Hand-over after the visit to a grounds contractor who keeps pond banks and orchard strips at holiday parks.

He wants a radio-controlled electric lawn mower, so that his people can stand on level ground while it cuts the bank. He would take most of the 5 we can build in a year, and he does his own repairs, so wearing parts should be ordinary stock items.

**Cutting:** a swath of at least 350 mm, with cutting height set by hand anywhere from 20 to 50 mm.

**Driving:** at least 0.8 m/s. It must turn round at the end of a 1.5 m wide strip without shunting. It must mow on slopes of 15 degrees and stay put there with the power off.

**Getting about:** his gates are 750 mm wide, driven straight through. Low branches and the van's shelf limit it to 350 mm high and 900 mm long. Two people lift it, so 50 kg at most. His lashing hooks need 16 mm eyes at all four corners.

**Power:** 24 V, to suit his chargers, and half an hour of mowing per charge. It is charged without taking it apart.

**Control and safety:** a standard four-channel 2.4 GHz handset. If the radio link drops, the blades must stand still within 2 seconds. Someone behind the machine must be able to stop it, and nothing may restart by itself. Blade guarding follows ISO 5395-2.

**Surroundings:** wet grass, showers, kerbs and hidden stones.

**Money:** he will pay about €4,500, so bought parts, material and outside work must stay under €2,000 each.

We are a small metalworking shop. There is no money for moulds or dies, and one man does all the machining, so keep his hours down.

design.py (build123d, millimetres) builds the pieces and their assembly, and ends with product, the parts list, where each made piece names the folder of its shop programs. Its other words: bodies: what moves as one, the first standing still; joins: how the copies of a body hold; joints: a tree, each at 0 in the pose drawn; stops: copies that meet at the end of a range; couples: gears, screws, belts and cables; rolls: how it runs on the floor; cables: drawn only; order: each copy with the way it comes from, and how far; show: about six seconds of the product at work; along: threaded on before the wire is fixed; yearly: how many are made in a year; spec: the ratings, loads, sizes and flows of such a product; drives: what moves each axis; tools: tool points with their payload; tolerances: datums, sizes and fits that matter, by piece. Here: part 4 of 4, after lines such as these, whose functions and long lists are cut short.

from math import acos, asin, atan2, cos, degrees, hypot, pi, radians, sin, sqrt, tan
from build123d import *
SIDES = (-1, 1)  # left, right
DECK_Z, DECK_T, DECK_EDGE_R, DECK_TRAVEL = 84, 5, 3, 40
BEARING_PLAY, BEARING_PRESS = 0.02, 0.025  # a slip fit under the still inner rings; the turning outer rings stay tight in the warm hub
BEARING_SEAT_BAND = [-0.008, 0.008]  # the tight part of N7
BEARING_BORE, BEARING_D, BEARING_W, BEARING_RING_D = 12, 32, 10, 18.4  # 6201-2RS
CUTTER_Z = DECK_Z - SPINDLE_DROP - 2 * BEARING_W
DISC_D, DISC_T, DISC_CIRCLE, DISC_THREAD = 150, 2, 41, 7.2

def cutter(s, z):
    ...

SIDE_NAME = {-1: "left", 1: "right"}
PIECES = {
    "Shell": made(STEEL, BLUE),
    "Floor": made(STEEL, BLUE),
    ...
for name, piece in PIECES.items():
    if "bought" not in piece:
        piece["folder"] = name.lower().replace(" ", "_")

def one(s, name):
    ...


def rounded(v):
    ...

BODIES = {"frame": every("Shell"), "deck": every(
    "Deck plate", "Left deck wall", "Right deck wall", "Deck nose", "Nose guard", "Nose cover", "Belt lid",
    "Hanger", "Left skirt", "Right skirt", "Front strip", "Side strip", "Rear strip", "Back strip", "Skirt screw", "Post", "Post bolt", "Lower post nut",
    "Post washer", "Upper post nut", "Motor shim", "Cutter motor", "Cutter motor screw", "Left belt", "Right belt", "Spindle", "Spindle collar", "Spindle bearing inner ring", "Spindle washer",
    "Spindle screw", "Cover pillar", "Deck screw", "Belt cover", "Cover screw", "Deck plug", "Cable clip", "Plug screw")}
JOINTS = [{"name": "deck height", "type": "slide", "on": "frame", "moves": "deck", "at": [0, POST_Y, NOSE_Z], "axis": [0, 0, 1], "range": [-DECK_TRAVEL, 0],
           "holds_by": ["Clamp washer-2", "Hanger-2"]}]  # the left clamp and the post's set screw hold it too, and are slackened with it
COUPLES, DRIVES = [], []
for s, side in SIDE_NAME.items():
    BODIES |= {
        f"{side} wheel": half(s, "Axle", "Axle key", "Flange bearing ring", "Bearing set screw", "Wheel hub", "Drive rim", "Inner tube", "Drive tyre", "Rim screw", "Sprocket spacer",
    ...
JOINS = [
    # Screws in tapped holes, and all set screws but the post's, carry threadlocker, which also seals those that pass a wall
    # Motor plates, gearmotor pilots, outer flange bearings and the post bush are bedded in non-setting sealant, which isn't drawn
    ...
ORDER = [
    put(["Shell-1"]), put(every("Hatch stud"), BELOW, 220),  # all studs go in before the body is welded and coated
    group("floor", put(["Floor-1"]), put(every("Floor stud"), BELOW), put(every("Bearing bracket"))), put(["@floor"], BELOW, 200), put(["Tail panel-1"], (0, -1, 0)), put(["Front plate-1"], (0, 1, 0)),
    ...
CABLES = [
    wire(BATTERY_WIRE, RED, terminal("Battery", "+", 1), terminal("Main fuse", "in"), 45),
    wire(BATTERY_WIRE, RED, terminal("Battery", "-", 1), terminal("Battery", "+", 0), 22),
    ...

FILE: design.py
product = {
    "name": "Radio-controlled lawn mower",
    "yearly": 5,
    "pieces": PIECES,
    "bodies": BODIES,
    "joins": JOINS,
    "joints": JOINTS,
    "stops": [{"joint": "deck height", "at": end, "between": ["Hanger-2", "Clamp bolt-2"]} for end in (-DECK_TRAVEL, 0)],
    "couples": COUPLES,
    "drives": DRIVES,
    "tools": [{"on": one(s, "Cutter disc"), "at": rounded(cutter(s, CUTTER_Z - DISC_T).position), "payload_kg": 0} for s in SIDES],
    "rolls": {"along": [0, 1, 0], "wheels": [[f"{side} {joint}", one(s, tyre)] for s, side in SIDE_NAME.items() for joint, tyre in (("wheel", "Drive tyre"), ("castor wheel", "Castor tyre"))]},
    "tolerances": {"Cutter hub": {"features": [{"at": [0, 0, BEARING_W], "d": BEARING_D - BEARING_PRESS, "size": BEARING_SEAT_BAND}]}},
    "cables": CABLES,
    "order": ORDER,
    "show": [{"move": {"deck height": -25}, "seconds": 1},
             {"move": {"left cutter": 720, "right cutter": 720}, "seconds": 0.7},
             {"move": {"roll": -400, "left cutter": 2520, "right cutter": 2520}, "seconds": 1.4, "steady": True},
             {"move": {"left swivel": 180, "right swivel": -180, "left cutter": 3600, "right cutter": 3600}, "seconds": 0.8, "steady": True},
             {"move": {"roll": 400, "left cutter": 6480, "right cutter": 6480}, "seconds": 2.2, "steady": True}],
    "spec": {"grams": 40000,
             "size": [654, 755, 309], "volts": 24,
             "watts": 325, "run_hours": 0.5},  # mowing on the level, with the brakes lifted: 13.5 A, at which the batteries give 7.3 Ah
}
